**Kick-off: arc welding robot**

Small fabricators of frames, racks and trailer parts can't find enough welders. We will sell them a six-axis arc welding robot that stands on the floor, with its wire feed on board, at 300 a year.

**Work**
- 6 kg payload at 1,434 mm reach to the wrist centre. Load moments are up to 12 N·m on axes 4 and 5, and 6 N·m on axis 6.
- At least 150°/s on the three main axes, 300°/s on the next two and 500°/s on the last. Swing about its base is 300° or more. Repeatability is ±0.1 mm.
- Fixture tables are 800 mm high. With the torch mount upright over them, the wrist must reach 1.25 m out.

**What it meets**
- A floor pad of 700 x 700 mm with four M16 anchors, and no more than 320 kg in all. Some customers have plinths with four M16 threads on a 300 mm square.
- Our cabinet: 220 V, 4.8 kVA.
- A bought 350 A torch (60% duty). Its cable is Ø22 with a Ø27 front plug, and its mount has a Ø36 spigot and six M4 on Ø60. Wire comes on 15 kg spools, Ø300 with a Ø52 bore.

**Conditions**
- Spatter, fume and grinding dust: IP54. ISO 10218-1 applies.
- Nothing near the torch may catch on the work. The torch cable wears, so it must be changed on site with both ends fitted. Welding current must stay out of the arm's metal.

**Cost**
The works cost aim is US$8,000 without the cabinet.

**Making**
We are a robot builder with a general machine shop and assembly hall. Within a day's drive there are moulders, forges, sheet-metal shops, foundries for iron and light alloys, gear cutters, stampers, heat treaters, plastics and rubber suppliers, and printing bureaus.

## Design

## What the load asks of each axis

The worst static case is the arm stretched level with 6 kg. I estimate 22 kg for the lower arm and 55 kg for everything beyond the elbow joint. About J2 that gives 9.81 × (22 × 0.25 + 55 × 0.6) = 380 N·m, plus about 180 N·m acting about J3, so 560 N·m.

Weight asks no torque of J1, only inertia does. At full stretch that is about 55 × 1.09² + 22 × 0.41² + 4 for the turret = 73 kg·m².

| Axis | Needed, N·m | Rated / peak, N·m | Top speed | Motor speed there |
|---|---|---|---|---|
| J1 | inertia only | 375 / 1,130 | 170°/s | 3,000 rpm |
| J2 | 560 | 575 / 1,500 | 170°/s | 3,430 rpm |
| J3 | 180 | 215 / 610 | 185°/s | 3,730 rpm |
| J4 | 12 + 4 for the wrist | 76 / 228 | 330°/s | 4,400 rpm |
| J5 | 12 + 4 for the wrist | 28 / 73 | 360°/s | 4,800 rpm |
| J6 | 6 | 18 / 50 | 600°/s | 6,000 rpm |

J2's rating comes from a 2 kW motor: 6.37 N·m × 121 × 0.75 = 578 N·m, under the reducer's 600. Leaving out the motor's rotor, J1 reaches full speed in 73 × 2.97 / 1,130 = 0.19 s.

## Getting 1,434 mm over an 800 mm table

The shoulder stands 160 mm forward of J1 and the lower arm is 600 mm. The wrist centre lies 640 mm along and 210 mm up from J3, which is 674 mm. The sum is 1,434 mm.

With the torch hanging, its tip is about 0.47 m below the wrist. Bolted to the floor, J2 would be 450 mm up and the wrist would reach only 1.14 m out over the table. A 500 mm pedestal gives 1.39 m.

Its column is 250 mm square tube with an 8 mm wall. At J2's peak torque it tilts 1.5 × 10⁶ × 460 / (210,000 × 7.2 × 10⁷) = 0.046 mrad, or 0.065 mm at full reach. The floor plate's bending between column and anchors adds to that and is still to be worked out.

## J2 has no torque to spare, so weight decides the layout

| Choice | Taken | Rejected, and why |
|---|---|---|
| Links | aluminium castings | Iron: a lower arm casting of about 12 kg gains 20 kg. J2 then needs more than 600 N·m |
| Wire spool | on the turret | On the elbow: 15 × 0.6 × 9.81 = 88 N·m more on J2 |
| J3 reducer | own size, 245 N·m | Same as J2's: 4.7 kg more at the elbow, and J2 needs 588 N·m |
| J3 drive | motor on the elbow | Parallel linkage from the turret: it passes a dead point within J3's 235° |
| Torch cable | through J4 and J6 | Outside the wrist: its loop sweeps the fixtures |
| J6 motor | in the forearm | On the wrist: a 128 mm motor beside a 114 mm housing, next to the work |

The feeder stays behind the elbow. It weighs about 5 kg and keeps the torch cable short.

## A wrist with its middle left open

The Ø27 plug must pass J6. The liner's bore is therefore 31, inside a flange bore of 34 and a reducer bore of 39. J4 has a 50 mm passage, which also takes the Ø15 sleeve with the wrist motors' leads.

Nothing else may use the J6 axis, so its drive goes round it: a belt, a cross shaft on the J5 axis, mitre gears, an offset pinion with 25 teeth, a gear with 50 and a 30:1 hollow strain-wave unit. J5 has a 20:32 belt and a 50:1 cup unit. Both 150 W motors lie across the forearm. J6 turns with J5, and the controller must subtract that.

J4's 750 W motor lies beside the hollow axis and drives by a 35:56 belt and a 50:1 hollow unit.

## Lines through a turning base

J1 uses a hollow cycloidal reducer behind a 24:78 spur stage, 106:1 in all. Power, encoder, feeder, welding and gas lines rise through a Ø44 liner and fill 42% of it. They are clamped about 0.6 m apart, so ±165° twists them by some 275°/m. I specify lines for 360°/m.

Ten motor and feeder leads run in a Ø25 sleeve through the hollow lower arm. The welding cable, 70 mm² and Ø16, stays outside with its gas hose, where it can cool: at 350 × √0.6 = 271 A it gives off about 271² × 0.0003 = 22 W/m.

Phenolic pieces stand under the feeder and between torch and flange. No screw bridges either.

## Making 300 a year

The cost aim rules out dies and billets for the large links. A die's steel cores also couldn't leave the lower arm's closed hollow. Sand castings need only patterns and core boxes. They ask for 1.5° of draft and 2 mm of stock on machined faces.

| Pieces | Material | Process |
|---|---|---|
| Pedestal | S235 | laser cut, sawn, welded |
| Base | cast iron | sand cast, milled |
| Turret, lower arm, elbow, forearm, wrist | A356, T6 | sand cast, milled |
| Hood, side box, junction and forearm covers | A356 | sand cast, milled |
| Connector box, lid, clamps, belt flanges | DC01 | laser cut, bent where needed |
| Pulleys, J5 cap | 6061-T6 | turned; pulley grooves milled |
| Shafts, cable tube, tool flange | C45 | turned |
| Pinions, J6 gear | 16MnCr5 | hobbed, case hardened, ground |
| Liners, guard tube | acetal | turned |
| Torch adapter, feeder insulator | phenolic laminate | turned and milled; routed |
| Flat grommets | EPDM | laser cut |
| Torch mount cover | EPDM | moulded |
| Harness clamps | PA12 | printed from powder |

Iron suits the base because it doesn't move. Both seats of the lower arm are cut in one set-up, which keeps J2 and J3 parallel.

Motors with brakes and absolute encoders, reducers, bearings, belts, seals, feeder and torch are bought.

## Joints that hold by friction

Pilots centre the reducers, diamond pins only clock them, and screws carry the torque. On J2, twelve M10 on Ø104 at about 30 kN hold 12 × 30 × 52 × 0.12 = 2,250 N·m against a peak of 1,500.

## Running past the end

Polyurethane buffers stop J1, J2 and J3 just beyond their ranges. J1 at full speed holds ½ × 73 × 2.97² = 320 J, without its rotor. Its Ø20 stop pin may bend in such a crash, so it is a separate piece, replaced with the turret off the base. That a bent pin and the base's cast lug still stop the arm isn't shown: calculate both, rotor included, and thicken whichever fails.

ISO 10218-1 wants provision for adjustable mechanical stops on J1. The turret therefore has four more sockets for the same pin and sleeve, 30° and 60° to each side of the first. A pin there meets the base's lug that much sooner, so either side can end at 135° or 105° instead of 165°, and the same parts take the same crash. The first pin stays in, or the other side would run past 165°.

J3 ends at 152°. At 165° the leads behind the elbow would pass the lower arm by an estimated 2 mm and the welding cable would have no slack to spare; running on from there could crush a live lead or tear that cable. The buffer begins at 153.5°. Were it squeezed flat, the arm's dog would meet the elbow's lug asin(20 / 105) = 11° later, at 164.5°. The last 0.5° is only 0.9 mm at the dog, and both faces are as cast: they must be milled, or the range shortened.

## Building and servicing it

1. Weld the pedestal. Join base, J1 reducer and turret, and set them on it.
2. Add the J1 motor, hood, J2 drive and lower arm.
3. Build the elbow with its J3 and J4 reducers and belt drive, bolt it on and fit the J3 motor.
4. Add the forearm, then the bench-built wrist and its J5 drive. Plug in the wrist motors' leads, then fit these motors and their belts.
5. Draw in the harness, grease, set the zeros with pins and keys, and close the covers.
6. Fit spool bracket and feeder, thread the torch cable and mount the torch. Pull the rubber cover over its mount.

J1's grease is changed through two outside plugs. A window behind J4 gives access to its belt. For a change of torch cable, the mount's cover is pulled off over the torch, which frees the mount's screws.

## Check against the brief

| Target | Verdict |
|---|---|
| 6 kg at 1,434 mm | J3's motor holds it at rest: 180 of 215 N·m. Not shown for J2: 560 of 575, on estimated masses and before any acceleration. The masses, J2's torque over a cycle and the tilting loads on the reducers' bearings must be worked out before release |
| Wrist moments | Met in motor torque: 16 of 76 N·m on J4, 16 of 28 on J5, 6 of 18 on J6 |
| Speeds | Geared for 170 to 600°/s; to be tested under load |
| Swing 300° | Met: 330° |
| ±0.1 mm | To be tested |
| 1.25 m over the table | Met: 1.39 m |
| Floor pad, anchors, plinth | Met in size: 600 mm plate on 700, four M16 anchors, four Ø18 holes on 300. The pull on the anchors is yet to be calculated |
| 320 kg | Not shown: 275 kg, or 290 with a full spool, is an estimate; add up the pieces' masses |
| 220 V, 4.8 kVA | Not shown: the motor ratings alone add up to 4.8 kW, before losses. Work out the draw over a cycle; if it is too high, the controller must cap it |
| Torch fit and cable change | Met: Ø27 plug through Ø31; the adapter has a Ø36 bore and six M4 on Ø60 |
| Wire spool | Met: Ø51 hub; a Ø300 spool clears J2's motor by 7 mm |
| Nothing to catch | Met: the torch cable runs inside the wrist, and a smooth rubber cover of Ø122 encloses the collision sensor's Ø6 lead, which would loop 9 mm past the mount's rim. The cover is held by the sensor alone and stands 6 mm clear of the neck's nut; that the mount gives way as freely with it on is to be tested |
| Current kept out of the arm's metal | To be tested: least air gap 2 mm at the torch adapter |
| IP54, ISO 10218-1 | To be tested, including the stops at full speed; J1 also takes stops at 135° and 105° |
| US$8,000 | Not costed; sand castings, laser-cut sheet and bought drives serve it, but their quotes have yet to be added up |

**Weak spots, the first two still open**
- J2 has under 3% of static margin. If the true masses use it up, the elbow must lose weight or J2 needs a larger motor and reducer.
- J1's spur stage has 0.16 mm of backlash, which is 0.16 / 78 / 32.54 × 1,434 = 0.09 mm at the wrist when the load reverses. Precise points should be approached from one side. The reducers' lost motion has to be added; if the total breaks ±0.1 mm, the gears must be paired more closely or reducers with less lost motion chosen.
- The fixed torch cable limits J4 to ±150° and J6 to ±220°.
- J1's stops at smaller angles go in only with the turret off the base, so they are ordered with the robot. Limits between them are set in the controller.

design.py (build123d, millimetres) builds the pieces and their assembly, and ends with product, the parts list, where each made piece names the folder of its shop programs. Its other words: bodies: what moves as one, the first standing still; joins: how the copies of a body hold; joints: a tree, each at 0 in the pose drawn; couples: gears, screws, belts and cables; cables: drawn only; order: each copy with the way it comes from, and how far; show: about six seconds of the product at work; stands: false if it is held, hung or bolted down; mounted: what a wall, door or bench holds; yearly: how many are made in a year; spec: the ratings, loads, sizes and flows of such a product; drives: what moves each axis; tools: tool points with their payload; unit: two parts of one bought reducer or screw. Part 1 of 6:

FILE: design.py
"""Six-axis arc welding robot on a pedestal: 6 kg, 1434 mm to the wrist centre, hollow J1, J4 and J6."""

import math
from functools import cache
from typing import NamedTuple

from build123d import *


X, Y, Z = Vector(1, 0, 0), Vector(0, 1, 0), Vector(0, 0, 1)

# ---- Skeleton. The near side is -y
PEDESTAL_H = 500
SHOULDER_X, SHOULDER_Z = 160, 450  # J2 from J1 and from the mounting face
ARM_L = 600  # J2 to J3
ELBOW_Z = 210  # J3 to the J4 line
ROOT_X = 199  # J3 to the J4 output face
FORE_L = 441  # J4 output face to the wrist centre
FLANGE_Z = -155  # wrist centre to the tool face
BASE = Pos(0, 0, PEDESTAL_H)  # each link's own origin; the turret shares the base's
ARM = BASE * Pos(SHOULDER_X, 0, SHOULDER_Z)
ELBOW = ARM * Pos(0, 0, ARM_L)
FORE = ELBOW * Pos(ROOT_X, 0, ELBOW_Z)
WRIST = FORE * Pos(FORE_L, 0, 0)
J2_RANGE, J3_RANGE = (-75, 135), (-83, 152)  # from the pose as drawn; J3 must not reach 165 even with its buffer squeezed flat

# ---- Fits and foundry sizes
SLIP = 0.04  # a pilot is this much under its bore
TIGHT = 0.01  # a bearing's seat is this much under its ring
RUN = 0.1  # between the parts of a bought unit
DIAMOND_OVER, DIAMOND_UNDER = 0.015, 0.02  # a diamond pin's p6 shank is this much over its H7 hole, and its head under
DIAMOND_LAND, DIAMOND_ANGLE = 0.2, 60  # the head's lands as a part of its diameter, and the angle between its flanks
LEAD = 0.6  # lead-in chamfer
DRAFT = 0.026  # 1.5 degrees
CAST_OVER = 2  # what a casting carries on a face that is machined later
ZERO_PIN, ZERO_DEEP, ZERO_KEY = 6, 12, 4  # an axis is zeroed by a pin through both its links, or by a key in a notch of each

# ---- Screws: pitch, clearance hole, head diameter, key, counterbore
METRIC = {3: (0.5, 3.4, 5.5, 2.5, 6.5), 4: (0.7, 4.5, 7, 3, 8), 5: (0.8, 5.5, 8.5, 4, 10), 6: (1, 6.6, 10, 5, 11),
          8: (1.25, 9, 13, 6, 15), 10: (1.5, 11, 16, 8, 18), 12: (1.75, 13.5, 18, 10, 20), 16: (2, 18, 24, 14, 26)}
BUTTON = {4: (7.6, 2.2, 2.5), 5: (9.5, 2.75, 3)}  # ISO 7380 head: diameter, height, key
WASHER = {4: (4.3, 9, 0.8), 5: (5.3, 10, 1), 6: (6.4, 12, 1.6), 8: (8.4, 16, 1.6), 10: (10.5, 20, 2), 16: (17, 30, 3)}  # ISO 7089
NUT = {4: (7, 3.2), 5: (8, 4.7), 12: (18, 6), 16: (24, 8)}  # across flats, height: ISO 4032 M4 and M5, ISO 4035 M12 and M16
CLINCH_HOLE = 5.4  # for an M4 self-clinching nut
KEYS = {8: (2, 1), 19: (6, 2.8), 22: (8, 3.3)}  # DIN 6885 by shaft: width, depth in the hub

# ---- Pedestal
PLATE_T, FLOOR_W, TOP_W = 20, 600, 370
ANCHOR_AT = (270, 190)  # anchors; the levelling screws stand at the same sizes, swapped
COLUMN_W, COLUMN_WALL, COLUMN_R = 250, 8, 20

# ---- Base
FOOT_W, FOOT_T, FOOT_PITCH, JACK_PITCH = 340, 20, 300, 260
DRUM_R, DRUM_H, DRUM_WALL = 168, 149, 9
GUSSET_AT, GUSSET_T, GUSSET_TOP, GUSSET_ROOT = 112, 8, 58, 139  # two to a foot; a root fills the sharp corner to the drum
J1_ZERO = (-140, 108)
DECK_Z0, DECK_Z1, DECK_BOSS_Z, DRAIN_D, DRAIN_PCD = 35, 50, 54, 8, 250
REAR_X, REAR_W, REAR_H = -172, 248, 145  # the face for the connector box
BOX_L, BOX_W, BOX_H, BOX_T, BOX_LIP = 104, 210, 128, 2, 18
BOX_Z = REAR_H - BOX_H / 2
PLUGS_Y, PLUG_CUT, PLUG_HOLES = (-76, -24), (35, 82), (32, 103)  # size 16B heavy-duty connectors: panel cut-out and screws
SOCKETS, SOCKET_D, SOCKET_PITCH = [(24, -32), (24, 32)], 22, 36  # welding current, feeder; from the panel's middle
BOX_SCREW_PITCH = 50
GAS_AT, BATTERY_AT, BATTERY_UP, BATTERY_PITCH, BATTERY_LEAD_HOLE = (74, -44), 52, BOX_SCREW_PITCH / 2, 76, 8  # the battery box lies between two screws' lines
BOARD_AT, BOARD, BOARD_HOLES, BOARD_T, BOARD_LIFT = (74, 14), (46, 80), (38, 72), 1.6, 8
PACK_PLUG, TRUNK_PLUG = -26, 26  # along the board
CABLEWAY_X, EARTH_AT = -116, (-60, 42)  # the deck's edge behind the connector box, and the earth screw in it
EARTH_STUD_AT, EARTH_STUD_L = (8, 0), 12  # the panel's own earth
LOCK_WASHER, EARTH_LUG_T, EARTH_BARREL_AT, EARTH_BARREL_L = (5.3, 10, 0.6), 0.8, 10, 8
EARTH_STACK = LOCK_WASHER[2] + EARTH_LUG_T
TUBE_D, TUBE_BORE, TUBE_FLANGE_D, TUBE_FLANGE_T, TUBE_TOP = 58, 50, 76, 4, 183
TUBE_Z = DECK_Z1 - TUBE_FLANGE_T - 0.1  # the reducer bears on the deck, and its O-ring on the tube's flange
TUBE_LINER_BORE, TUBE_LINER_FLANGE_D, TUBE_LINER_FLANGE_T = 44, 64, 2
WEAR_PLATE, WEAR_PLATE_T, WEAR_PLATE_SCREWS = (-130, 50, -70, 70), 2, [(-40, -60), (-40, 60)]  # between the cables and the pedestal
OUTLET_Y, OUTLET_Z, OUTLET_PLUG_D, OUTLET_RIB_W = 64, 42.5, 10, 22  # J1's old grease leaves down through the carrier and out through the deck

# ---- The lines through J1 are loose cores, clamped on the base and on the turret; they twist over the 0.6 m or more between
J1_LINES = (17, 12, 9, 11.5, 11.5, 6)  # the bundles for power, encoders and feeder, two welding cores, gas
GRIP = 0.5  # a clamp's or grommet's hole is this much under its cable
FRAME_T, FRAME_L, FRAME_W = 5, 17, 26
BASE_FRAME_Z, BASE_FRAME_Y, BASE_FRAME_SCREWS = 24, (-31, -13.5, 0, 13.5, 28, 40), [(-35, -18), (35, -18)]
SIDE_FRAME_AT, SIDE_FRAME_Z, SIDE_FRAME_SCREWS = (-14, 243.5), (-19, 1, 18), [(-45, 0), (45, 0)]
SADDLE_AT, SADDLE_Z, SADDLE_EAR = (-116, -78), (14, 26.5, 36), 14  # the welding cores and the gas hose lie so high over the turret's deck

# ---- J1: a hollow cycloidal reducer behind a spur stage
J1_MODULE, J1_PINION_TEETH, J1_GEAR_TEETH, J1_BACKLASH, J1_RATIO = 2, 24, 78, 0.08, 32.54
J1_MOTOR_X = -J1_MODULE * (J1_PINION_TEETH + J1_GEAR_TEETH) / 2
J1_OUT_D, J1_SPIGOT_D, J1_FLANGE_D, J1_FLANGE_T = 150, 182, 222, 24
J1_GEAR_Z, J1_GEAR_W, J1_BEARING_Z, J1_SEAL_Z = 120, 20, 144, 160  # the bearing is pressed onto the centre gear, and slides into an H7 seat in the turret
J1_ROOM_D, J1_RELIEF_D, J1_RELIEF, J1_INLET = 180, 84, 2, (8, 86)  # the bearing's shoulder is relieved over its inner ring; grease goes in beside the hood
PINION_W, PINION_POCKET_D, PINION_POCKET_Z = 22, 58, 106
J1_STOP_R, J1_SLEEVE = 131, (20, 38, 38)  # a buffer sleeve on a pin under the turret meets a lug in the base
J1_LUG_R, J1_LUG_W, J1_LUG_Z = 114, 23, 90
STOP_PIN_SOCKET, STOP_PIN_HEAD_D, STOP_PIN_HEAD_T = 45, 26, 3
J1_STOP_TURNS = (-60, -30, 30, 60)  # more sockets, so far round from the first: a pin in one shortens J1's range by that angle on its side
V_SEAT_D, V_RING_H, V_RING_W = 306, 6.5, 8  # a V-ring on the turret runs on the drum's top

# ---- Turret and its covers
DISC_R, DISC_Z0, DISC_Z1, DECK_SEAT_Z = 185, 158, 183, 177
SKIRT_R, SKIRT_Z, UPRIGHT_WALL = 122, 96, 13
LIFTING_HOLES = [(56, 160), (130, 110), (130, -110), (56, -160)]  # M8 threads for the transport brackets
SHOULDER_R, SHOULDER_Y0, SHOULDER_Y1 = 108, -49, 10
UPRIGHT = [(170, 47, 178, -84, 84), (210, 48, 172, -73, 76), (250, 50, 178, -62, 63), (290, 51, 191, -53, 47),
           (330, 53, 207, -48, 29), (370, 57, 224, -45, 14), (410, 64, 238, -44, 7)]  # z, x from, to, y from, to
HOOD_X0, HOOD_X1, HOOD_Y0, HOOD_Y1, HOOD_TOP, HOOD_WALL, HOOD_ROOF = -214, 40, -101, 77, 319, 5, 8
RAMP_X, RAMP_H, RAMP_ANGLE, RAMP_R = -66, 30, 45, 8  # the roof rises over the cables' loop
HOOD_CREST, ROOF_SCREWS = HOOD_TOP + RAMP_H, [(-80, -80), (-80, 64)]
HOOD_FACE_Y, DECK_X, SEAT_X = -96, -230, 42  # the hood's milled side; the turret's deck is faced from DECK_X to SEAT_X
HOOD_LUGS, HOOD_LUG_T = [(-185, 86), (-20, 86), (-221, -55)], 12
SIDE_Y, SIDE_WALL = -156, 6
SIDE_BOX = [(-112, 178, 8), (36, 178, 10), (126, 232, 10), (126, 296, 10), (112, 313, 10), (-49, 313, 10), (-76, 290, 4), (-112, 290, 8)]
SIDE_PLATE_HOLES = [(-103, 281), (32, 304), (116, 237), (-103, 187), (33, 187), (115, 298)]
SIDE_WINDOW, WINDOW_R, SIDE_BLOCK_AT = (-92, 22, 207, 280), 14, (66, 251)
HARNESS_D, WRIST_LEADS_D = 25, 15  # ten loose leads and an earth core in a braided sleeve; the four of J5 and J6 in a spatter-proof one
WRIST_LEADS_R = 56  # that sleeve's bends at its clip and at its gland, which flex as J4 turns
CLIP_W, CLIP_T, CLIP_LINING, CLIP_EAR = 15, 2, 3, 9.5  # the rubber-lined clips that hold them: band, both feet, band with lining, cable to screw
EXIT_W, EXIT_L, EXIT_GROOVE, EXIT_LIP, EXIT_TILT = 34, 50, 7.6, 2.5, 45  # the harness leaves each box by a clamp that slides into a notch, and leans toward the near side
EXIT_NECK_D, EXIT_NECK_L, EXIT_FLARE, EXIT_EAR_T, EXIT_SCREW_PITCH, EXIT_SCREW_AT = 31, 28, 6, 5, 40, 22
SIDE_NOTCH = (Vector(72, SIDE_Y, 309.5), -Z, Y, EXIT_W, EXIT_L)  # place, way in, way down, width, depth
J2_EXIT, J2_LEADS = (-14, 268), [(-4.5, 10), (6.5, 6)]  # the J2 leads leave the hood's far side: place in the grommet, diameter
GROMMET = (25, 27.5, 2.5)  # hole, lips and their height
GLAND_AT, GLAND_PLATE, GLAND_PLATE_T, GLAND_THREAD, GLAND_PITCH = (-172, 252), (58, 82), 6, 32, 1.5
LID, LID_OPENING = (-158, 30, -62, 56), (-148, 18, -44, 44)
COVER_T = 2  # lid and side plate
POST_Y, POST_T, SPOOL_ARM_T = 84, 12, 5
SPOOL_AT = (-62, 497)  # a spool of 300 clears the hood and the J2 motor
SPOOL_TAB, SPOOL_TAB_L, SPOOL_TAB_END, CONDUIT_OUT, CONDUIT_HOLE = [(-238, 587), (-286, 519)], 104, 30, 84, 12.5  # the conduit starts in the spool's middle plane

# ---- Lower arm: its outline runs round circles (x, z, radius), negative where it is hollow
ARM_HUB_R, ARM_TOP_R = 100, 80
ARM_OUTLINE = [(0, 0, ARM_HUB_R), (955, 370, -900), (0, ARM_L, ARM_TOP_R), (773, 215, 900)]
ARM_SEAT_Y, ARM_BOSS_Y, ARM_IN_Y, ARM_PARTING_Y, ARM_FACET_Y, ARM_OUT_Y = -95, -92, -106, -122, -146, -185
ARM_FACET, ARM_WALL = 36, 9
SCOOP_Y, HUB_FACE_Y = -135, -127
ARM_RECESS, ARM_STEP_R, ARM_STEP = (64, 46), 60, 3
DOG_ROOT_Y, DOG_ROOT_Z = -138, (145, ARM_L - 112)  # the inner wall is thicker under the two dogs
MOUTHS, MOUTH_Y, MOUTH_W, MOUTH_H = [(-6, 82), (0, ARM_L - 68)], -156, 56, 36  # where the harness goes in and out
MOUTH_GROOVE, ARM_GROMMET_T, HARNESS_Y = 2.5, 8, MOUTH_Y + 2  # a grommet is locked in a groove in each
ARM_WINDOWS, ARM_WINDOW_D = [(-18, 188), (-18, 440)], 70  # capped hand holes in the inner face
ARM_CLIPS, ARM_EARTH, ARM_PAD_Y, ARM_PAD_D = [(-7, 196), (-7, 440)], (-4, 172), -168, 16  # on pads inside the outer wall
CLAMPS = [((-21, 100), 12), ((-8, 537), -13)]  # on the arm's face: place, slant
SIDE_CLAMP = ((86, 279), -24)
WELD_CABLE_D, GAS_HOSE_D = 16, J1_LINES[5]  # 70 mm2, and the hose beside it
CLAMP_OPENING, CLAMP_H, CLAMP_T, CLAMP_W, CLAMP_L, CLAMP_PITCH = WELD_CABLE_D + GAS_HOSE_D + 1, WELD_CABLE_D - 1, 1.5, 24, 72, 56  # the clamps squeeze the cable, and leave the hose free
CLAMP_END_R, CLAMP_THREAD = 6, 12  # their ears taper; their threads' depth in the arm

# ---- Elbow
ELBOW_R, ELBOW_Y0, ELBOW_Y1 = 88, -55, 4
SHELF_X, SHELF_Z, SHELF_T = -97, 91, 15
J4_R, J4_X0, J4_X1, J4_ROOM_R = 112, 88, 188, 92
J4_CENTRES, J4_SLIDE, J4_LOBE_R, J4_LOBE_L = 99.9, -50, 57, 41  # the J4 motor lies so far from the axis, and slides at this angle from +y
JUNCTION = [(88, 158, 12), (140, 112, 12), (160, 112, 8), (160, 264, 10), (88, 264, 10)]
JUNCTION_Y0, JUNCTION_Y1, JUNCTION_WALL = -104, -160, 5
JUNCTION_HOLES, JUNCTION_BLOCK_AT = [(96, 256), (152, 256), (96, 164), (150, 121)], (120, 212)
JUNCTION_NOTCHES = [(Vector(121, JUNCTION_Y0, 133), Vector(46, 0, 52).normalized(), -Y, EXIT_W, EXIT_L), (Vector(91, JUNCTION_Y0, JUNCTION_BLOCK_AT[1]), X, -Y, 62, 32)]
NOTCH_R, RUBBER_T, SLIT = 3, 5, 0.3
LEAD_ROWS, LEAD_PITCH, LEADS = (10, 25), 12, [(6, 7, 6, 5, 4), (8, 5, 6, 5, 8)]  # the leads' depths in the rear notch, and their diameters
REAR_PLATE_T, J4_PLATE_T, J4_TRAVEL = 8, 8, (-5, 2)
J4_PLATE, J4_SLOTS = (-43, 44.5, 61), [(-28, -50), (6, -50), (-28, 50), (6, 50)]  # from the motor's axis, along the slide and across it
TENSION_AT, TENSION_L, TENSION_PITCH = 51, 32, 22  # a square bar beyond the motor's plate
BELT_WINDOW, BELT_COVER, BELT_COVER_PCD = (72, 42), (84, 50), 156  # radius, and the flat toward the motor
PILLAR_H, PILLAR_ANGLE = 45, 240  # in the place of one of the cover's screws, it carries the clip for the leads of J5 and J6
J4_FLANGE_D, J4_FLANGE_X, J4_FLANGE_T, J4_BODY_D, J4_OUT_D, J4_BORE, J4_RATIO = 180, 172, 14, 150, 120, 58, 50  # strain wave reducer
J4_INPUT_D, J4_INPUT_X, J4_WEB = 72, 111, 22  # the web lies behind its flange
SEAL_RING_D, SEAL_RING_T, J4_SEAL_D = 196, 9, 140
J4_ZERO = (J4_SEAL_D / 2 + 4, SEAL_RING_D / 2)
GUARD_D, GUARD_BORE, GUARD_FLANGE_D, GUARD_FLANGE_T = 56, 50, 80, 6
BRACKET, BRACKET_T, INSULATOR_T = (-277, 40, -70, 30), 8, 15
FEEDER_FOOT = (-293, -113, -70, 30)
VALVE_AT = (-28, -28)
FEEDER_AT, FEEDER_R, FEEDER_FACE_Y, FEEDER_FOOT_T = (-204, 202), 75, -85, 8

# ---- Forearm
LOBE_R = 61
FORE_OUTLINE = [(41, 27, 12), (162, -135, -150), (383, -58, -20), (FORE_L, 0, LOBE_R), (416, 88, -30), (156, -284, 400), (58, 101, 15), (44, 86, 15)]
ROOT_R, ROOT_WEB, TUNNEL_R = 67, 14, 46
FORE_BELLY = [(-7, -67, 67, 67, 2), (15, -67, 67, 67, 2), (36, -66, 67, 67, 2), (66, -61, 66, 68, 2.3), (112, -49, 62, 69, 3),
              (165, -35, 58, 70, 3.7), (220, -27, 54, 70, 4.4), (275, -26, 48, 70, 5), (325, -28, 40, 70, 5), (372, -24, 34, 70, 5)]  # x, z from, to, half width, fullness
FORK_IN, FORK_OUT, FORK_X = 59, 72, 245
FORE_COVER_H, FORE_COVER_WALL, FORE_COVER_SUNK = 38, 4, 10  # the cored floor stands 4 clear of the pulleys' screws
BEVEL_W, BEVEL_H = 10, 6  # round the covers' edge
FORE_COVER_HOLES = [(38, 24), (66, 108.5), (165, 108.5), (300, 82), (478, 37), (478, -37), (300, -6), (165, 23)]
J5_MOTOR_X, J6_MOTOR_X, WRIST_MOTOR_Z, WRIST_PLATE_T = 180, 90, 75, 4
ROOF_T, LEAD_GLAND_AT, LEAD_GLAND_THREAD, LEAD_GLAND_H = 6, (219, -32), 25, 24  # the leads enter the motor room by a gland in the fork's roof
WRIST_PLATE_SLOTS = [(-46, 12), (34, 12), (-5, -33)]  # from the motor's axis

# ---- Wrist
NECK_R, NEAR_CHEEK, FAR_CHEEK = 33, (-29, -16), (21, 57)
J6_R, J6_TOP, J6_FACE = 57, -75, -108
J6_ROOM_D, PINION_ROOM_D, CARTRIDGE_D, MITRE_ROOM_D = 58, 28, 26, 23
J5_ZERO, J5_ZERO_PIN, J5_ZERO_DEEP, J6_ZERO_Z, ZERO_KEY_L = (19, -47), 5, 8, -97, 10
J5_FLANGE_D, J5_BODY_D, J5_OUT_D, J5_OUT_Y, J5_FLANGE_Y, J5_CAP_Y, J5_BOSS_Y, J5_BOSS_R, J5_RATIO = 93, 72, 54, -26, -52, -62, -36, 55, 50  # strain wave reducer
SHAFT_D, COLLAR_D, SHAFT_Y0, COLLAR_Y, BEARING_Y, NOSE_Y, SHAFT_END = 8, 11, 46, 58, (63, 75), 82, 97
FLAT, KEY_FLOOR, KEY_Y, KEY_L, SPACER_SCREW_Z = 3.3, 2.8, 85, 10, -45  # a shaft's flat and its keyway's floor, from its axis
SHOULDER_D, SHIM = 18, (SHAFT_D, 12, 0.5)  # between two bearings' outer rings; a shim behind each mitre gear sets its mounting distance
TRUNNION_PILOT_D, TRUNNION_LIP_Y, NOSE_D = 26, 74.5, 28
MITRE_TEETH, MITRE_BACK, MITRE_SCREW = 20, 20, 16.5  # module 1; from the apex to the hub's back and to its set screw
J6_MODULE, J6_PINION_TEETH, J6_GEAR_TEETH, J6_BACKLASH, J6_RATIO = 1, 25, 50, 0.04, 30
J6_SHAFT_Y = J6_MODULE * (J6_PINION_TEETH + J6_GEAR_TEETH) / 2
J6_GEAR_Z, J6_GEAR_W, J6_ROOM_Z, J6_BEARING_Z = -97, 10, -84, (-27.5, -79)
J6_SPIGOT_D, J6_SPIGOT_H, J6_CASE_L, J6_OUT_D, J6_OUT_Z, J6_INPUT_D, J6_BORE = 80, 8, 29, 76, -139, 50, 39  # strain wave reducer
J6_HUB_SEAT, J6_HUB_FIT, J6_HUB_L = 44, 0.04, 11  # the gear's hub is pressed into its input
J6_CORD, J6_GROOVE = 1.5, (2, 1.15)  # the case's O-ring and its groove, which runs round spigot and pinion, inside the screws
J6_RING = [(0, 0, 44), (21, 45, -5), (0, J6_SHAFT_Y, 16.6), (-21, 45, -5)]
FLANGE_D, FLANGE_PILOT_D, FLANGE_RECESS_D, FLANGE_PCD, FLANGE_TUBE_D, FLANGE_BORE = 74, 44, 45, 60, 38, 34
TORCH_CABLE_D, TORCH_PLUG_D, TORCH_PLUG_L, LINER_BORE = 22, 27, 36, 31  # the cable is threaded through J6 with both its ends on
ADAPTER_T, SENSOR_L, SENSOR_PILOT_D, SENSOR_BODY_L, SENSOR_FLANGE_T, FLANGE_PIN_ANGLE = 11, 104, 36, 87, 20, 15
SENSOR_Z = FLANGE_Z - ADAPTER_T
ADAPTER_SUNK = 7  # the adapter insulates the torch: its screws' heads lie 3 clear of the sensor
NECK_BEND_Z, NECK_BEND_R, NECK_ANGLE, NECK_RUN, NOZZLE_L = -325, 60, 32, 48, 82

# ---- HTD 5M belts
BELT_PITCH, BELT_BACK, FLANGE_T = 5, 1.7, 1.5
GROOVE_DEPTH, GROOVE_R, GROOVE_FLARE, GROOVE_TIP_R = 2.16, 1.56, 7, 0.5  # the 5M groove of JB/T 7512.2
J4_TEETH, J5_TEETH, J6_TEETH = (35, 56), (20, 32), (20, 20)  # motor pulley, driven pulley
J4_BELT_X, J4_BELT_W, WRIST_BELT_Y, WRIST_BELT_W, PULLEY_END = 95, 12, 87.5, 9, 97.5

# ---- Bearings and oil seals: bore, outside, width
B608, B6809, B6814 = (8, 22, 7), (45, 58, 7), (70, 90, 10)
J1_SEAL, J4_SEAL, J6_SEAL = (TUBE_D, 75, 8), (J4_OUT_D, J4_SEAL_D, 7), (FLANGE_TUBE_D, 45, 4)
WRIST_SEAL = (12, SHOULDER_D, 3)
SPACER_L = BEARING_Y[1] - BEARING_Y[0] - B608[2]


OVERRUN, PAD_Y, PAD_STUD, PAD_STUD_L = 1.5, -78, 8, 12  # degrees from a range's end to its buffer; the buffers' plane and their studs


class Stop(NamedTuple):
    """A lug between two buffers, one of which a dog on the lower arm meets just beyond each end of the range"""
    hub: tuple
    face: float
    radius: float
    pad: tuple  # diameter and length
    tips: tuple  # the angles at which the buffers end
    range: tuple

    @property
    def dog(self):
        """The angles of its two faces."""
        return self.tips[1] + self.range[1] + OVERRUN - 360, self.tips[0] + self.range[0] - OVERRUN


J2_STOP = Stop((SHOULDER_X, SHOULDER_Z), SHOULDER_Y0, 118, (40, 40), (212.5, 281.5), J2_RANGE)
J3_STOP = Stop((0, 0), ELBOW_Y0, 92, (30, 20), (9, 61), J3_RANGE)


class Motor(NamedTuple):
    """An AC servo with brake and absolute encoder."""
    frame: float
    length: float
    pilot: float
    pilot_h: float
    pcd: float
    hole: float
    flange: float
    shaft: int
    shaft_l: float
    end_thread: int
    o_ring: int = 0  # in its flange, where that shuts a reducer's grease in

    @property
    def shoulder(self):
        """The shaft's, which stands clear of the pilot's face."""
        return self.pilot_h + 1


J1_MOTOR = Motor(130, 140, 110, 6, 145, 9, 12, 22, 55, 6, 114)
J2_MOTOR = J1_MOTOR._replace(length=177)
J3_MOTOR = Motor(80, 149, 70, 3, 90, 5.5, 8, 19, 35, 6, 73)
J4_MOTOR = J3_MOTOR._replace(o_ring=0)
WRIST_MOTOR = Motor(40, 128, 30, 2.5, 46, 4.5, 6, 8, 25, 3)


class Cycloid(NamedTuple):
    """A two-stage cycloidal reducer; lengths run from the face that its flange bears on, toward the output."""
    flange: float
    flange_t: float
    spigot: float
    rear: float
    output: float
    length: float
    seal: tuple
    ratio: float


# Of the compact N classes, which carry half as much again as older units with the same flange: sizes 60 and 25
J2_RV = Cycloid(190, 24, 160, 30, 140, SHOULDER_Y0 - ARM_SEAT_Y, (35, 52, 7), 121)
J3_RV = Cycloid(145, 20, 120, 25, 105, ELBOW_Y0 - ARM_SEAT_Y, (30, 42, 7), 121)


# ======== Patterns, outlines and features ========

def polar(radius, angle, at=(0, 0)):
    return at[0] + radius * math.cos(math.radians(angle)), at[1] + radius * math.sin(math.radians(angle))


def beside(radius, aside, angle, at=(0, 0)):
    return polar(radius, angle, polar(aside, angle + 90, at))


def ring(pcd, count, first=0, at=(0, 0)):
    return [polar(pcd / 2, first + k * 360 / count, at) for k in range(count)]


def grid(us, vs):
    return [(u, v) for u in us for v in vs]


def on_x(x, points):
    return [Vector(x, y, z) for y, z in points]


def on_y(y, points):
    return [Vector(x, y, z) for x, z in points]


def on_z(z, points):
    return [Vector(x, y, z) for x, y in points]


def facing(at, way):
    """A place whose z points along way; its x stays the product's x, or y if way lies along x."""
    return Location(Plane(at, x_dir=Y if abs(way.X) > 0.99 else X - way * way.X, z_dir=way))


def rounded(corners):
    """The circles at a polygon's corners (u, v, radius), listed anticlockwise."""
    circles = []
    for before, (u, v, r), after in zip([corners[-1], *corners], corners, [*corners[1:], corners[0]]):
        a, b = Vector(before[0] - u, before[1] - v).normalized(), Vector(after[0] - u, after[1] - v).normalized()
        centre = Vector(u, v) + (a + b) * (r / abs(a.cross(b).Z))
        circles.append((centre.X, centre.Y, math.copysign(r, b.cross(a).Z)))
    return circles


def oblong(u0, u1, v0, v1, r):
    return rounded([(u0, v0, r), (u1, v0, r), (u1, v1, r), (u0, v1, r)])


def outline(circles, inset=0):
    """The face inside a string drawn anticlockwise round circles (u, v, radius); a negative radius makes a hollow."""
    if len(circles) == 1:
        return Face(Wire.make_circle(circles[0][2] - inset, Plane(Vector(*circles[0][:2]))))
    pairs = list(zip(circles, [*circles[1:], circles[0]]))
    ways = [math.atan2(b[1] - a[1], b[0] - a[0]) - math.asin((b[2] - a[2]) / math.dist(a[:2], b[:2])) for a, b in pairs]

    def touch(circle, way):
        return Vector(circle[0] + (circle[2] - inset) * math.sin(way), circle[1] - (circle[2] - inset) * math.cos(way))

    edges = []
    for (a, b), come, go in zip(pairs, [ways[-1], *ways], ways):
        turn = (go - come) % math.tau - (math.tau if a[2] < 0 else 0)
        if a[2] != inset:
            edges.append(Edge.make_three_point_arc(touch(a, come), touch(a, come + turn / 2), touch(a, go)))
        edges.append(Edge.make_line(touch(a, go), touch(b, go)))
    return Face(Wire(edges))


def slab(circles, axis, *levels):
    """An outline carried along X, Y or Z through levels, each a place or (place, inset). It lies in y z, x z or x y."""
    plane, sign = {"X": (Plane.YZ, 1), "Y": (Plane.XZ, -1), "Z": (Plane.XY, 1)}[axis]
    levels = [level if isinstance(level, tuple) else (level, 0) for level in levels]
    faces = [plane.offset(sign * at) * outline(circles, inset) for at, inset in levels]
    if len(levels) == 2 and levels[0][1] == levels[1][1]:
        return Solid.extrude(faces[0], plane.z_dir * sign * (levels[1][0] - levels[0][0]))
    return Solid.make_loft([face.outer_wire() for face in faces], ruled=True)


def drafted(circles, axis, low, parting, high, inset=0):
    """A slab that narrows both ways from its parting."""
    return slab(circles, axis, *[(at, inset + DRAFT * abs(at - parting)) for at in dict.fromkeys((low, parting, high))])


def softened(solid, way, radius):
    """The solid with the edge of its furthest face along way rounded."""
    return solid.fillet(radius, solid.faces().sort_by(Axis((0, 0, 0), way))[-1].edges())


def block(x0, x1, y0, y1, z0, z1):
    return Solid.make_box(x1 - x0, y1 - y0, z1 - z0, Plane((x0, y0, z0)))


def rod(d, at, way, length):
    return Solid.make_cylinder(d / 2, length, Plane(at, z_dir=way))


def turned(*profile):
    """A solid about z from a closed profile of (diameter, z) or (diameter, z, chamfer)."""
    spots, points = [Vector(p[0] / 2, 0, p[1]) for p in profile], []
    for p, before, here, after in zip(profile, [spots[-1], *spots], spots, [*spots[1:], spots[0]]):
        points += [here + (other - here).normalized() * p[2] for other in (before, after)] if len(p) > 2 else [here]
    return Solid.revolve(Face(Wire.make_polygon(points)), 360, Axis.Z)


def sleeve(bore, outside, z0, z1):
    return turned((bore, z0), (outside, z0), (outside, z1), (bore, z1))


def cut(*solids):
    add(list(solids), mode=Mode.SUBTRACT)


def seat(at, out, *steps):
    """A stepped bore into a face that looks along out: (diameter, depth) from that face, with a lead-in where one is given."""
    profile, top = [(0, 0)], 0
    for d, depth, *lead in steps:
        profile += [(d + 2 * lead[0], -top), (d, -top - lead[0])] if lead else [(d, -top)]
        profile.append((d, -depth))
        top = depth
    return facing(at, out) * turned(*profile, (0, -top))


def blind(d, depth, point=140):
    """The end of a drilled hole, with the drill's point."""
    return (d, -depth), (0, -depth - d / 2 / math.tan(math.radians(point / 2)))


def tapped(at, out, size, depth, through=False):
    """A thread of that depth; a blind one has three pitches of tap drill below it."""
    pitch = METRIC[size][0]
    core = round(size - pitch + 0.01, 1)
    end = [(0, -depth)] if through else [(core, -depth), *blind(core, depth + 3 * pitch)]
    return facing(at, out) * turned((0, 0), (size, 0), (size, -depth), *end)


def flowing(rows, at):
    """A smooth solid along at's z through rows (z, x from, to, y from, to, fullness); it is widest on at's y = 0 and drafts from there."""
    wires = []
    for z, x0, x1, y0, y1, full in rows:
        edges = []
        for high in (y1, y0):
            turns = [math.pi * k / 16 for k in range(17)]
            reach = [(abs(math.cos(t)) ** full + abs(math.sin(t)) ** full) ** (-1 / full) for t in turns]
            lean = DRAFT * abs(high) * min(full - 2, 1)
            points = [Vector((x0 + x1) / 2 + ((x1 - x0) / 2 - lean * r * math.sin(t)) * r * math.cos(t), high * r * math.sin(t), z) for t, r in zip(turns, reach)]
            ways = [Vector(-lean, way * high, 0).normalized() * (abs(high) * math.pi / 16) for way in (1, -1)]
            edges.append(Edge.make_spline(points, ways, parameters=list(range(17)), scale=False))
        wires.append(at * Wire(edges))
    return Solid.make_loft(wires)


def flank(module, teeth, backlash):
    """(radius, half the tooth's angle) from root to tip of a 20 degree involute."""
    pitch = module * teeth / 2
    base, root, tip = pitch * math.cos(math.radians(20)), pitch - 1.25 * module, pitch + module

    def involute(r):
        angle = math.acos(min(base / r, 1))
        return math.tan(angle) - angle

    half = (math.pi * module / 2 - backlash) / (2 * pitch) + involute(pitch)
    return [(r, math.degrees(half - involute(r))) for r in (root + (tip - root) * k / 4 for k in range(5))]


def gear(module, teeth, backlash):
    """A spur gear's section, with a tooth on +x."""
    side, edges = flank(module, teeth, backlash), []
    for k in range(teeth):
        mid = 360 * k / teeth
        rise, fall = [polar(r, mid - a) for r, a in side], [polar(r, mid + a) for r, a in side[::-1]]
        edges += [Edge.make_spline(rise), Edge.make_three_point_arc(rise[-1], polar(side[-1][0], mid), fall[0]), Edge.make_spline(fall),
                  Edge.make_three_point_arc(fall[-1], polar(side[0][0], mid + 180 / teeth), polar(side[0][0], mid + 360 / teeth - side[0][1]))]
    return Face(Wire(edges))


def keyway(shaft, z0, z1):
    width, depth = KEYS[shaft]
    return block(0, shaft / 2 + depth, -width / 2, width / 2, z0, z1)


# ======== The castings' skins, and the rooms that cores leave in them ========

def notch(at, through, deep, width, depth):
    """A cableway milled into a cover's rim."""
    return Plane(at, x_dir=deep, z_dir=through) * slab(oblong(-2 * NOTCH_R - 1, depth, -width / 2, width / 2, NOTCH_R), "Z", -15, 15)


def bosses(circles, holes, r, rim, floor):
    """Screw bosses that run from a cover's rim to its floor and blend into the nearest wall."""
    wall = outline(circles).outer_wire()
    return [drafted([(x, z, r), (*tuple(wall.closest_points(Vertex(x, z, 0))[0])[:2], r + 4)], "Y", rim, floor, floor) for x, z in holes]


def clamp_holes(at, slant):
    return [polar(side * CLAMP_PITCH / 2, slant, at) for side in (-1, 1)]


def stop_lug(stop):
    """A wedge whose faces carry the buffers; it has its sizes in their plane, and drafts from there."""
    d, length = stop.pad
    half = d / 2 + 3
    corners = [beside(stop.radius + out * half, side * length, stop.tips[side < 0], stop.hub) for out, side in ((-1, 1), (1, 1), (1, -1), (-1, -1))]
    return drafted(rounded([(*at, 3) for at in corners]), "Y", PAD_Y - half, 0, 0, DRAFT * PAD_Y)


def pad_seats(stop):
    """Where each buffer stands on its lug, and the way it points."""
    return [(on_y(PAD_Y, [beside(stop.radius, side * stop.pad[1], tip, stop.hub)])[0], on_y(-DRAFT, [beside(0, -side, tip)])[0].normalized()) for tip, side in zip(stop.tips, (1, -1))]


def dog_top(stop):
    return PAD_Y + stop.pad[0] / 2 + 2


def stop_dog(stop, z):
    """A piece of a ring about the arm's hub at z."""
    (low, high), half = stop.dog, stop.pad[0] / 2 + 1
    inner, outer, mid = stop.radius - half, stop.radius + half, (low + high) / 2
    bulge = 1 / math.cos(math.radians(high - mid))
    corners = [(inner, low, 3), (outer, low, 3), (outer * bulge, mid, outer - 12), (outer, high, 3), (inner, high, 3), (inner * bulge, mid, inner - 12)]
    return drafted(rounded([(*polar(r, angle, (0, z)), corner) for r, angle, corner in corners]), "Y", ARM_PARTING_Y, ARM_PARTING_Y, dog_top(stop), DRAFT * (ARM_PARTING_Y - PAD_Y))


def zero_at(stop, hub, inward=0):
    """The zero pin goes through a boss on the ring into the dog."""
    return polar(stop.radius + 4 - inward, stop.dog[1] - 14, hub)


def zero_boss(stop):
    return drafted([(*zero_at(stop, stop.hub), 10), (*zero_at(stop, stop.hub, 16), 14)], "Y", stop.face - CAST_OVER, 0, 0)


def reamed(at, out, d, depth, through=False):
    """A blind one is drilled 2 deeper than its pin goes."""
    return facing(at, out) * turned((0, 0), (d, 0), *([(d, -depth), (0, -depth)] if through else blind(d, depth + 2)))


def ramp(level, x0, x1, inset=0):
    """The corners, from x1 back to x0, of the hood's roof or of a face that lies inset below it."""
    shift, run = inset * math.tan(math.radians(RAMP_ANGLE / 2)), RAMP_H / math.tan(math.radians(RAMP_ANGLE))
    low, high = level - inset, level + RAMP_H - inset
    return [(x1, high, 0), (RAMP_X + run + shift, high, max(RAMP_R - inset, 3)), (RAMP_X + shift, low, RAMP_R + COVER_T + inset), (x0, low, 0)]


def roofed(plan, inset, radius):
    """The hood's plan, drafted from its rim up to the roof, with the roof's edge rounded."""
    x0, x1, top = HOOD_X0 - 10, HOOD_X1 + 10, HOOD_CREST + 1
    solid = (slab(plan, "Z", HOOD_RIM, (top, 3.4)) & slab(rounded([(x0, HOOD_RIM - 1, 0), (x1, HOOD_RIM - 1, 0), *ramp(HOOD_TOP, x0, x1, inset)]), "Y", -150, 150)).solid()
    roof = [edge for face in solid.faces() if face.normal_at().Z > 0.5 for edge in face.edges()]
    return solid.fillet(radius, [edge for edge in roof if sum(edge.is_same(other) for other in roof) == 1])


def base_skin():
    edge, waist, lug = FOOT_W / 2, 150, 108
    corner = [(waist, lug - 20, 12), (edge, lug, 12), (edge, edge, 16), (lug, edge, 12), (lug - 20, waist, 12)]
    feet = [(*polar(math.hypot(u, v), math.degrees(math.atan2(v, u)) + quarter), r) for quarter in range(0, 360, 90) for u, v, r in corner]
    with BuildPart() as skin:
        add(softened(drafted(rounded(feet), "Z", -CAST_OVER, -CAST_OVER, FOOT_T + CAST_OVER), Z, 3))
        add(drafted([(0, 0, DRUM_R)], "Z", -CAST_OVER, -CAST_OVER, DRUM_H + CAST_OVER))
        inner = GUSSET_AT - GUSSET_T / 2
        half = [(GUSSET_ROOT - 7, inner - 15, 3), (GUSSET_ROOT, inner, 4), (edge - 4, inner, 3), (edge - 4, inner + GUSSET_T, 3)]
        gusset = drafted(rounded(half + [(-u, v, r) for u, v, r in reversed(half)]), "Z", FOOT_T, FOOT_T, GUSSET_TOP)
        gusset &= turned((0, FOOT_T), (2 * math.hypot(edge, GUSSET_AT), FOOT_T), (2 * DRUM_R - 6, GUSSET_TOP), (0, GUSSET_TOP))
        add([Rot(0, 0, quarter) * gusset for quarter in range(0, 360, 90)])
        add(drafted(oblong(REAR_X - 2 * CAST_OVER - 2, -80, -REAR_W / 2 - 4, REAR_W / 2 + 4, 10), "Z", -CAST_OVER, -CAST_OVER, REAR_H))
        inside = DRUM_R - DRUM_WALL - DRAFT * DRUM_H
        with BuildPart(mode=Mode.SUBTRACT):
            add(softened(drafted([(0, 0, inside)], "Z", DECK_Z1, DRUM_H + CAST_OVER, DRUM_H + CAST_OVER), -Z, 5))
            cut(drafted([(0, 0, J1_OUT_D / 2 + 12)], "Z", DECK_Z1 - 1, DECK_Z1 - 1, DECK_BOSS_Z + CAST_OVER),
                drafted(oblong(-OUTLET_RIB_W / 2, OUTLET_RIB_W / 2, OUTLET_Y, J1_LUG_R + 6, 3), "Z", DECK_Z1 - 1, DECK_Z1 - 1, DECK_BOSS_Z - 1),
                drafted(oblong(-J1_LUG_W / 2, J1_LUG_W / 2, J1_LUG_R, inside + 6, 3), "Z", DECK_Z1 - 1, DECK_Z1 - 1, J1_LUG_Z, -0.5))
    return skin.part


def base_room(print_l=0):
    """Under the deck, behind the connector face, and the cableway between the two"""
    sill = REAR_H - BOX_H + 6
    with BuildPart() as room:
        add(drafted(oblong(REAR_X - 10 - print_l, -100, -BOX_W / 2 + 8, BOX_W / 2 - 8, 6), "Z", sill, sill, REAR_H - 12))
        cut(rod(2 * DRUM_R - 4, (0, 0, 0), Z, DRUM_H))
        add(block(REAR_X - 10, CABLEWAY_X, -70, 70, sill, 124))
        add(slab(rounded([(REAR_X + 6, sill, 0), (-140, sill - 16, 0), (-140, sill, 0)]), "Y", -46, 46))  # the sill falls toward the cables' clamp
        add(softened(drafted([(0, 0, DRUM_R - 15)], "Z", -CAST_OVER - 1 - print_l, -CAST_OVER - 1 - print_l, DECK_Z0 - CAST_OVER), Z, 5))
    return room.part


def turret_skin():
    hub = (SHOULDER_X, SHOULDER_Z)
    fall = DRAFT * 0.75 * DISC_R
    with BuildPart() as skin:
        add(rod(2 * DISC_R, (0, 0, DISC_Z0 - 5), Z, 40))
        add(slab(rounded([(DECK_X, 0, 0), (DECK_X + 2, HOOD_Y0 - 2, 30), (-100, HOOD_Y0 - 2, 0), (-100, HOOD_Y1 + 21, 0), (DECK_X + 2, HOOD_Y1 + 21, 30)]), "Z", DISC_Z0 - 5, DISC_Z0 + 35))
        add(slab(rounded([(0, DISC_Z0, 0), (DISC_R + 1, DISC_Z0 + fall, 0), (DISC_R + 1, DISC_Z1 - fall, 0), (0, DISC_Z1, 0), (-DISC_R - 1, DISC_Z1 - fall, 0), (-DISC_R - 1, DISC_Z0 + fall, 0)]), "X", -250, 250), mode=Mode.INTERSECT)
        underside = rounded([(0, DRUM_H - 3, 0), (160, DRUM_H + 1, 0), (160, DISC_Z1, 0), (-160, DISC_Z1, 0), (-160, DRUM_H + 1, 0)])
        add(slab([(0, 0, V_SEAT_D / 2 + 3)], "Z", DRUM_H - 4, DISC_Z0 + 8) & slab(underside, "X", -160, 160))  # for the V-ring
        add(slab([(0, 0, SKIRT_R)], "Z", SKIRT_Z - 5, DISC_Z0 + 8))
        add(slab([(J1_MOTOR_X, 0, 40), (-60, 0, 68)], "Z", SKIRT_Z - 5, DISC_Z0 + 8))
        add([Rot(0, 0, turn) * slab([(0, -J1_STOP_R, 18), (0, -100, 26)], "Z", SKIRT_Z - 5, DISC_Z0 + 8) for turn in (0, *J1_STOP_TURNS)])  # for the J1 stops
        cut(slab(rounded([(-150, 80, 0), (150, 80, 0), (150, SKIRT_Z - 1.5, 0), (0, SKIRT_Z - 4.5, 0), (-150, SKIRT_Z - 1.5, 0)]), "X", -150, 150))
        add(flowing([(*row, 4) for row in UPRIGHT], Plane.XY))
        add(drafted([(*hub, SHOULDER_R + 1)], "Y", SHOULDER_Y0 - CAST_OVER, 0, SHOULDER_Y1 + CAST_OVER))
        add([stop_lug(J2_STOP), zero_boss(J2_STOP)])
        add(drafted(oblong(SEAT_X + 1, 72, 174, 292, 8), "Y", 0, 0, POST_Y + CAST_OVER))  # pad for the spool post
    return skin.part


def turret_room():
    """The upright's hollow, with a window on the far side"""
    wall = UPRIGHT_WALL
    with BuildPart() as room:
        add(flowing([(z, x0 + wall, x1 - wall, y0 + wall, max(y1 - wall, 3), 4) for z, x0, x1, y0, y1 in UPRIGHT[:-1]], Plane.XY))
        add(slab(rounded([(40, DISC_Z1 + 3, 0), (240, DISC_Z1 + 3, 0), (240, 308, 0), (40, 308, 0)]), "Y", -100, 100), mode=Mode.INTERSECT)
        add(drafted(rounded([(86, 204, 14), (148, 204, 14), (154, 262, 40), (165, 296, 14), (86, 296, 14)]), "Y", 0, 0, 100, -3))
        add(slab(rounded([(76, 290, 8), (172, 290, 8), (180, 338, 12), (76, 366, 12)]), "Y", -30, -4))  # behind the stop's lug
    return room.part


HOOD_RIM, SIDE_RIM = DECK_SEAT_Z - CAST_OVER, SIDE_Y - CAST_OVER
HOOD_INSIDE = oblong(HOOD_X0 + HOOD_WALL, HOOD_X1 - HOOD_WALL, HOOD_FACE_Y + 7, HOOD_Y1 - HOOD_WALL, 11)


def hood_skin():
    with BuildPart() as skin:
        add(roofed(oblong(HOOD_X0, HOOD_X1, HOOD_Y0, HOOD_Y1, 16), 0, 5))
        for x, y in HOOD_LUGS:
            add(drafted([(x, y, 8), (*((x, y - 14) if y > 0 else (x + 14, y)), 14)], "Z", HOOD_RIM, HOOD_RIM, DECK_SEAT_Z + HOOD_LUG_T))
    return skin.part


def hood_room(print_l=0):
    """With the opening under the lid."""
    roof = HOOD_TOP - HOOD_ROOF
    with BuildPart() as room:
        add(roofed(HOOD_INSIDE, HOOD_ROOF, 2.5))
        add(drafted(oblong(*LID_OPENING, 20), "Z", roof - 1, roof - 1, HOOD_CREST + 1 + print_l))
    return room.part


def hood_openings():
    """In the near side: behind the side box and behind the gland"""
    return [slab(circles, "Y", HOOD_Y0 - 1, HOOD_FACE_Y + 12) for circles in (oblong(*SIDE_WINDOW, WINDOW_R), [(*GLAND_AT, GLAND_THREAD / 2 + 2)])]

def side_box_skin():
    return drafted(rounded(SIDE_BOX), "Y", SIDE_RIM, SIDE_RIM, HOOD_FACE_Y + CAST_OVER)


def side_box_room():
    floor = HOOD_FACE_Y - SIDE_WALL
    with BuildPart() as room:
        add(drafted(rounded(SIDE_BOX), "Y", SIDE_RIM, SIDE_RIM, floor, SIDE_WALL - 0.5))
        cut(*bosses(rounded(SIDE_BOX), SIDE_PLATE_HOLES, 8, SIDE_RIM, floor))
    return room.part


def arm_skin():
    with BuildPart() as skin:
        add(softened(slab(ARM_OUTLINE, "Y", (ARM_IN_Y, 0.5), (ARM_PARTING_Y, 0), (ARM_FACET_Y, 0.7), (ARM_OUT_Y, ARM_FACET)), Y, 7))
        fillet(skin.faces().sort_by(Axis.Y)[0].edges(), 14)
        for z, unit, stop in ((0, J2_RV, J2_STOP), (ARM_L, J3_RV, J3_STOP)):
            add(drafted([(0, z, unit.output / 2 + 11)], "Y", ARM_IN_Y - 2, ARM_IN_Y - 2, ARM_BOSS_Y + CAST_OVER))
            add(stop_dog(stop, z))
    return skin.part


def arm_scoops():
    """The arm's outer face drops to the hubs at both ends."""
    scoops = []
    for z, turn, foot, crest, recess in ((0, -9, 32, 79, ARM_RECESS[0]), (ARM_L, 194, 24, 52, ARM_RECESS[1])):
        slope = rounded([(SCOOP_Y, -130, 0), (SCOOP_Y, foot, 14), (ARM_OUT_Y - 2, crest, 0), (ARM_OUT_Y - 2, -130, 0)])
        with BuildPart() as scoop:
            add(slab(slope, "X", -140, 140))
            add(slab([(0, 0, recess)], "Y", HUB_FACE_Y, (ARM_OUT_Y - 2, -2)))
            if recess < ARM_STEP_R:
                add(slab([(0, 0, ARM_STEP_R)], "Y", SCOOP_Y + ARM_STEP, (SCOOP_Y - 1, -1)) & block(-140, 140, ARM_OUT_Y, 0, -140, foot - 10))
        scoops.append(Pos(0, 0, z) * Rot(0, turn, 0) * scoop.part)
    return scoops


def mouth(x, full=0):
    return oblong(x - MOUTH_W / 2 - full, x + MOUTH_W / 2 + full, MOUTH_Y - MOUTH_H / 2 - full, MOUTH_Y + MOUTH_H / 2 + full, 12 + full)


def arm_room():
    """The hollow that the harness runs in, with a mouth in each scoop"""
    with BuildPart() as room:
        add(slab(ARM_OUTLINE, "Y", (ARM_IN_Y - ARM_WALL, ARM_WALL + 5), (ARM_PARTING_Y, ARM_WALL), (ARM_FACET_Y + 4, ARM_WALL + 1), (ARM_OUT_Y + ARM_WALL, ARM_FACET + 5)))
        add(slab(rounded([(-130, 82, 0), (130, 115, 0), (130, ARM_L - 108, 0), (-130, ARM_L - 58, 0)]), "Y", -200, -100), mode=Mode.INTERSECT)
        low, high = DOG_ROOT_Z
        cut(*[slab(rounded(corners), "X", -140, 140) for corners in ([(DOG_ROOT_Y, 0, 0), (-100, 0, 0), (-100, low + 12, 0), (DOG_ROOT_Y, low - 8, 8)],
                                                                      [(DOG_ROOT_Y, high + 8, 8), (-100, high - 12, 0), (-100, ARM_L, 0), (DOG_ROOT_Y, ARM_L, 0)])])
        add([slab(mouth(x), "Z", z - 55, z + 55) for x, z in MOUTHS])
        add([slab(mouth(x, MOUTH_GROOVE), "Z", z - ARM_GROMMET_T / 2, z + ARM_GROMMET_T / 2) for x, z in MOUTHS])
        cut(*[rod(ARM_PAD_D, at, Y, ARM_PAD_Y + CAST_OVER - ARM_OUT_Y) for at in on_y(ARM_OUT_Y, [*ARM_CLIPS, ARM_EARTH])])
        cut(*[rod(16, (x, ARM_OUT_Y, z), Y, CLAMP_THREAD + 6) for x, z in clamp_holes(*CLAMPS[0])])  # the upper clamp is screwed to the mouth's wall
    return room.part


J4_AXIS = (0, ELBOW_Z)
J4_MOTOR_AT = polar(J4_CENTRES, J4_SLIDE, J4_AXIS)


def j4_housing(circles, x0, x1):
    """A length of the J4 housing; its ends carry stock that drafts from y = 0."""
    return slab(circles, "X", x0 - 6, x1 + 6) & slab(rounded([(x0 - 4.5, 0, 0), (x0 - 1.5, -130, 0), (x1 + 1.5, -130, 0), (x1 + 4.5, 0, 0), (x1 + 1.5, 130, 0), (x0 - 1.5, 130, 0)]), "Z", 0, 400)


def elbow_skin():
    low, under = ELBOW_Y0 - CAST_OVER, SHELF_Z - SHELF_T
    with BuildPart() as skin:
        add(drafted([(0, 0, ELBOW_R + 1)], "Y", low, 0, ELBOW_Y1 + CAST_OVER))
        add(softened(drafted(rounded([(60, -62, 6), (92, -21, 40), (158, 106, 10), (158, 150, 6), (96, 150, 6), (96, 88, 5), (20, 88, 5), (0, 20, 6)]), "Y", ELBOW_Y0 + 4, 0, ELBOW_Y1 - 1), -Y, 5))
        add(drafted(oblong(SHELF_X, BRACKET[1] + 4, under, SHELF_Z + CAST_OVER + 1.5, 4), "Y", low, 0, ELBOW_Y1 + CAST_OVER))
        add(drafted(rounded([(-40, 56, 2), (-40, 84, 2), (-76, 84, 2), (-76, under, 2), (-47, under, 5), (-68, 56, 2)]), "Y", low, 0, ELBOW_Y1 + CAST_OVER))  # fillet under the shelf
        add([stop_lug(J3_STOP), zero_boss(J3_STOP)])
        add(j4_housing([(0, ELBOW_Z, J4_R)], J4_X0, J4_X1))
        add(j4_housing([(0, ELBOW_Z, J4_R - 4), (2, J4_MOTOR_AT[1] - J4_LOBE_R + 10, 12), (*J4_MOTOR_AT, J4_LOBE_R)], J4_X0, J4_X0 + J4_LOBE_L))
        add(drafted(rounded(JUNCTION), "Y", JUNCTION_Y0 - CAST_OVER, -20, -20, -2.2))
        add(drafted(oblong(150, 178, ELBOW_Z - J4_R - 14, ELBOW_Z - J4_R + 6, 7), "Y", -14, 0, 14))  # boss under the housing
    return skin.part


def elbow_room():
    """Belt room and reducer bore"""
    with BuildPart() as room:
        add(slab([(0, ELBOW_Z, J4_ROOM_R)], "X", J4_X0 - 5, J4_FLANGE_X - J4_WEB))
        add(slab([(0, ELBOW_Z, 62), (*J4_MOTOR_AT, J4_LOBE_R - 11)], "X", J4_X0 - 5, J4_X0 + J4_LOBE_L - 8))
        add(slab([(0, ELBOW_Z, J4_BODY_D / 2 - 3)], "X", J4_X0, J4_X1 + 5))
    return room.part


def forearm_skin():
    along = Plane((0, 0, 0), x_dir=-Z, z_dir=X)
    with BuildPart() as skin:
        add(drafted(FORE_OUTLINE, "Y", -FORK_OUT - CAST_OVER, 0, FORK_OUT + CAST_OVER, -DRAFT * FORK_OUT))
        add(flowing([(x, -z1, -z0, -half, half, full) for x, z0, z1, half, full in FORE_BELLY], along))
        root = FORE_BELLY[0][0]
        cut(slab(rounded([(root - 1, -80, 0), (root + 80 * DRAFT, -80, 0), (root, 0, 0), (root + 80 * DRAFT, 80, 0), (root - 1, 80, 0)]), "Z", -80, 80))
    return skin.part


def forearm_room():
    """The fork's gap, the torch cable's tunnel, and the motor room with its two windows"""
    roof = TUNNEL_R + 1
    with BuildPart() as room:
        add(slab(rounded([(60, -roof, 30), (150, -roof, 200), (FORK_X - 10, -FORK_IN, 60), (FORE_L + 90, -FORK_IN, 0), (FORE_L + 90, FORK_IN, 0), (FORK_X - 10, FORK_IN, 60), (150, roof, 200), (60, roof, 30)]), "Z", -90, roof))
        add(slab(oblong(FORK_X, FORE_L + 90, -FORK_IN, FORK_IN, 24), "Z", roof - 1, 140))
        cut(slab([(FORE_L, 0, J5_BOSS_R)], "Y", (-FORK_IN - 1, -1), J5_BOSS_Y))
        add(rod(2 * TUNNEL_R, (ROOT_WEB + CAST_OVER, 0, 0), X, 90))
        add(rod(J4_BORE - 6, (-7, 0, 0), X, 30))
        add(slab(rounded([(44, roof + ROOF_T, 5), (FORK_X - 8, roof + ROOF_T, 5), (FORK_X - 8, 101, 5), (170, 110, 100), (62, 110, 8), (44, 92, 8)]), "Y", -FORK_IN + 1, FORK_IN - 1))
        for x, side in ((J5_MOTOR_X, -1), (J6_MOTOR_X, 1)):
            add(slab(oblong(*sorted((x - side * 25, x + side * 37)), WRIST_MOTOR_Z - 21.5, WRIST_MOTOR_Z + 23, 4), "Y", side * (FORK_IN - 4), side * (FORK_OUT + CAST_OVER + 1)))
    return room.part


FORE_COVER_RIM, FORE_COVER_TOP, JUNCTION_RIM = CAST_OVER - FORK_OUT, -FORK_OUT - FORE_COVER_H, JUNCTION_Y0 + CAST_OVER


def bevelled(wall):
    """A forearm cover's outside, or what lies a wall's thickness under it."""
    shoulder = FORE_COVER_TOP + BEVEL_H + 0.55 * wall
    return slab(FORE_OUTLINE, "Y", (FORE_COVER_TOP + wall, BEVEL_W + 0.3 * wall), (shoulder, wall + DRAFT * (FORE_COVER_RIM - shoulder)), (FORE_COVER_RIM, wall))


def fore_cover_skin():
    """The near cover, in the forearm's own coordinates."""
    return softened(bevelled(0), -Y, 3)


def fore_cover_room():
    floor = FORE_COVER_TOP + FORE_COVER_WALL
    with BuildPart() as room:
        add(bevelled(FORE_COVER_WALL))
        cut(*bosses(FORE_OUTLINE, FORE_COVER_HOLES, 6.8, FORE_COVER_RIM, floor))
    return room.part


def junction_skin():
    return softened(drafted(rounded(JUNCTION), "Y", JUNCTION_Y1, JUNCTION_RIM, JUNCTION_RIM), -Y, 5)


def junction_room():
    floor = JUNCTION_Y1 + JUNCTION_WALL
    with BuildPart() as room:
        add(softened(drafted(rounded(JUNCTION), "Y", floor, JUNCTION_RIM, JUNCTION_RIM, JUNCTION_WALL), -Y, 2.5))
        cut(*bosses(rounded(JUNCTION), JUNCTION_HOLES, 6, JUNCTION_RIM, floor))
    return room.part


def wrist_skin():
    (out0, in0), (in1, out1) = NEAR_CHEEK, FAR_CHEEK
    neck = [(0, 0, NECK_R), (-NECK_R + 5, J6_TOP - 4, 2), (NECK_R - 5, J6_TOP - 4, 2)]
    lean = DRAFT * NECK_R
    with BuildPart() as skin:
        add(slab(neck, "Y", out0 - 3, out1 + 3))
        cheeks = [slab(rounded([(-NECK_R - 1, a + lean, 0), (0, a, 0), (NECK_R + 1, a + lean, 0), (NECK_R + 1, b - lean, 0), (0, b, 0), (-NECK_R - 1, b - lean, 0)]), "Z", J6_TOP - 10, NECK_R + 1)
                  for a, b in ((out0 - 2.5, in0), (in1, out1 + 2.5))]
        add(cheeks, mode=Mode.INTERSECT)
        add(turned((0, J6_TOP - 10), (2 * J6_R - 6, J6_TOP - 10), (2 * J6_R - 6, J6_TOP + 2), (2 * J6_R + 26, J6_TOP + 36), (2 * J6_R + 26, 40), (0, 40)), mode=Mode.INTERSECT)
        add(turned((0, J6_FACE - 4), (2 * J6_R, J6_FACE - 4), (2 * J6_R, J6_TOP - 2, 2), (0, J6_TOP + 2)))
        cut(slab(rounded([(-60, J6_FACE - 9, 0), (60, J6_FACE - 9, 0), (60, J6_FACE - 2, 0), (0, J6_FACE - 3.5, 0), (-60, J6_FACE - 2, 0)]), "Y", -60, 60))
    return skin.part


# ======== Where each unit sits on its link, and the screws that hold it ========

SHOULDER = (SHOULDER_X, SHOULDER_Z)
PANEL_X = REAR_X - BOX_L
PLATE_X = J4_X0 - REAR_PLATE_T  # the outside of the elbow's rear plate
FOOT_Z = SHELF_Z + BRACKET_T + INSULATOR_T  # the feeder stands here
J4_PULLEY_X = J4_BELT_X - 1
SIDE_FLOOR_Y = HOOD_FACE_Y - SIDE_WALL
STOP_PIN_Z = SKIRT_Z - J1_SLEEVE[2] - STOP_PIN_HEAD_T
FLANGE_PIN, SENSOR_PIN = ring(FLANGE_PCD, 2, FLANGE_PIN_ANGLE)  # opposite, so that they don't bridge the adapter

BOX_AT = facing((PANEL_X, 0, BOX_Z), X)
J1_AT = Pos(0, 0, DECK_Z1)
J1_MOTOR_AT = facing((J1_MOTOR_X, 0, DECK_SEAT_Z), -Z)
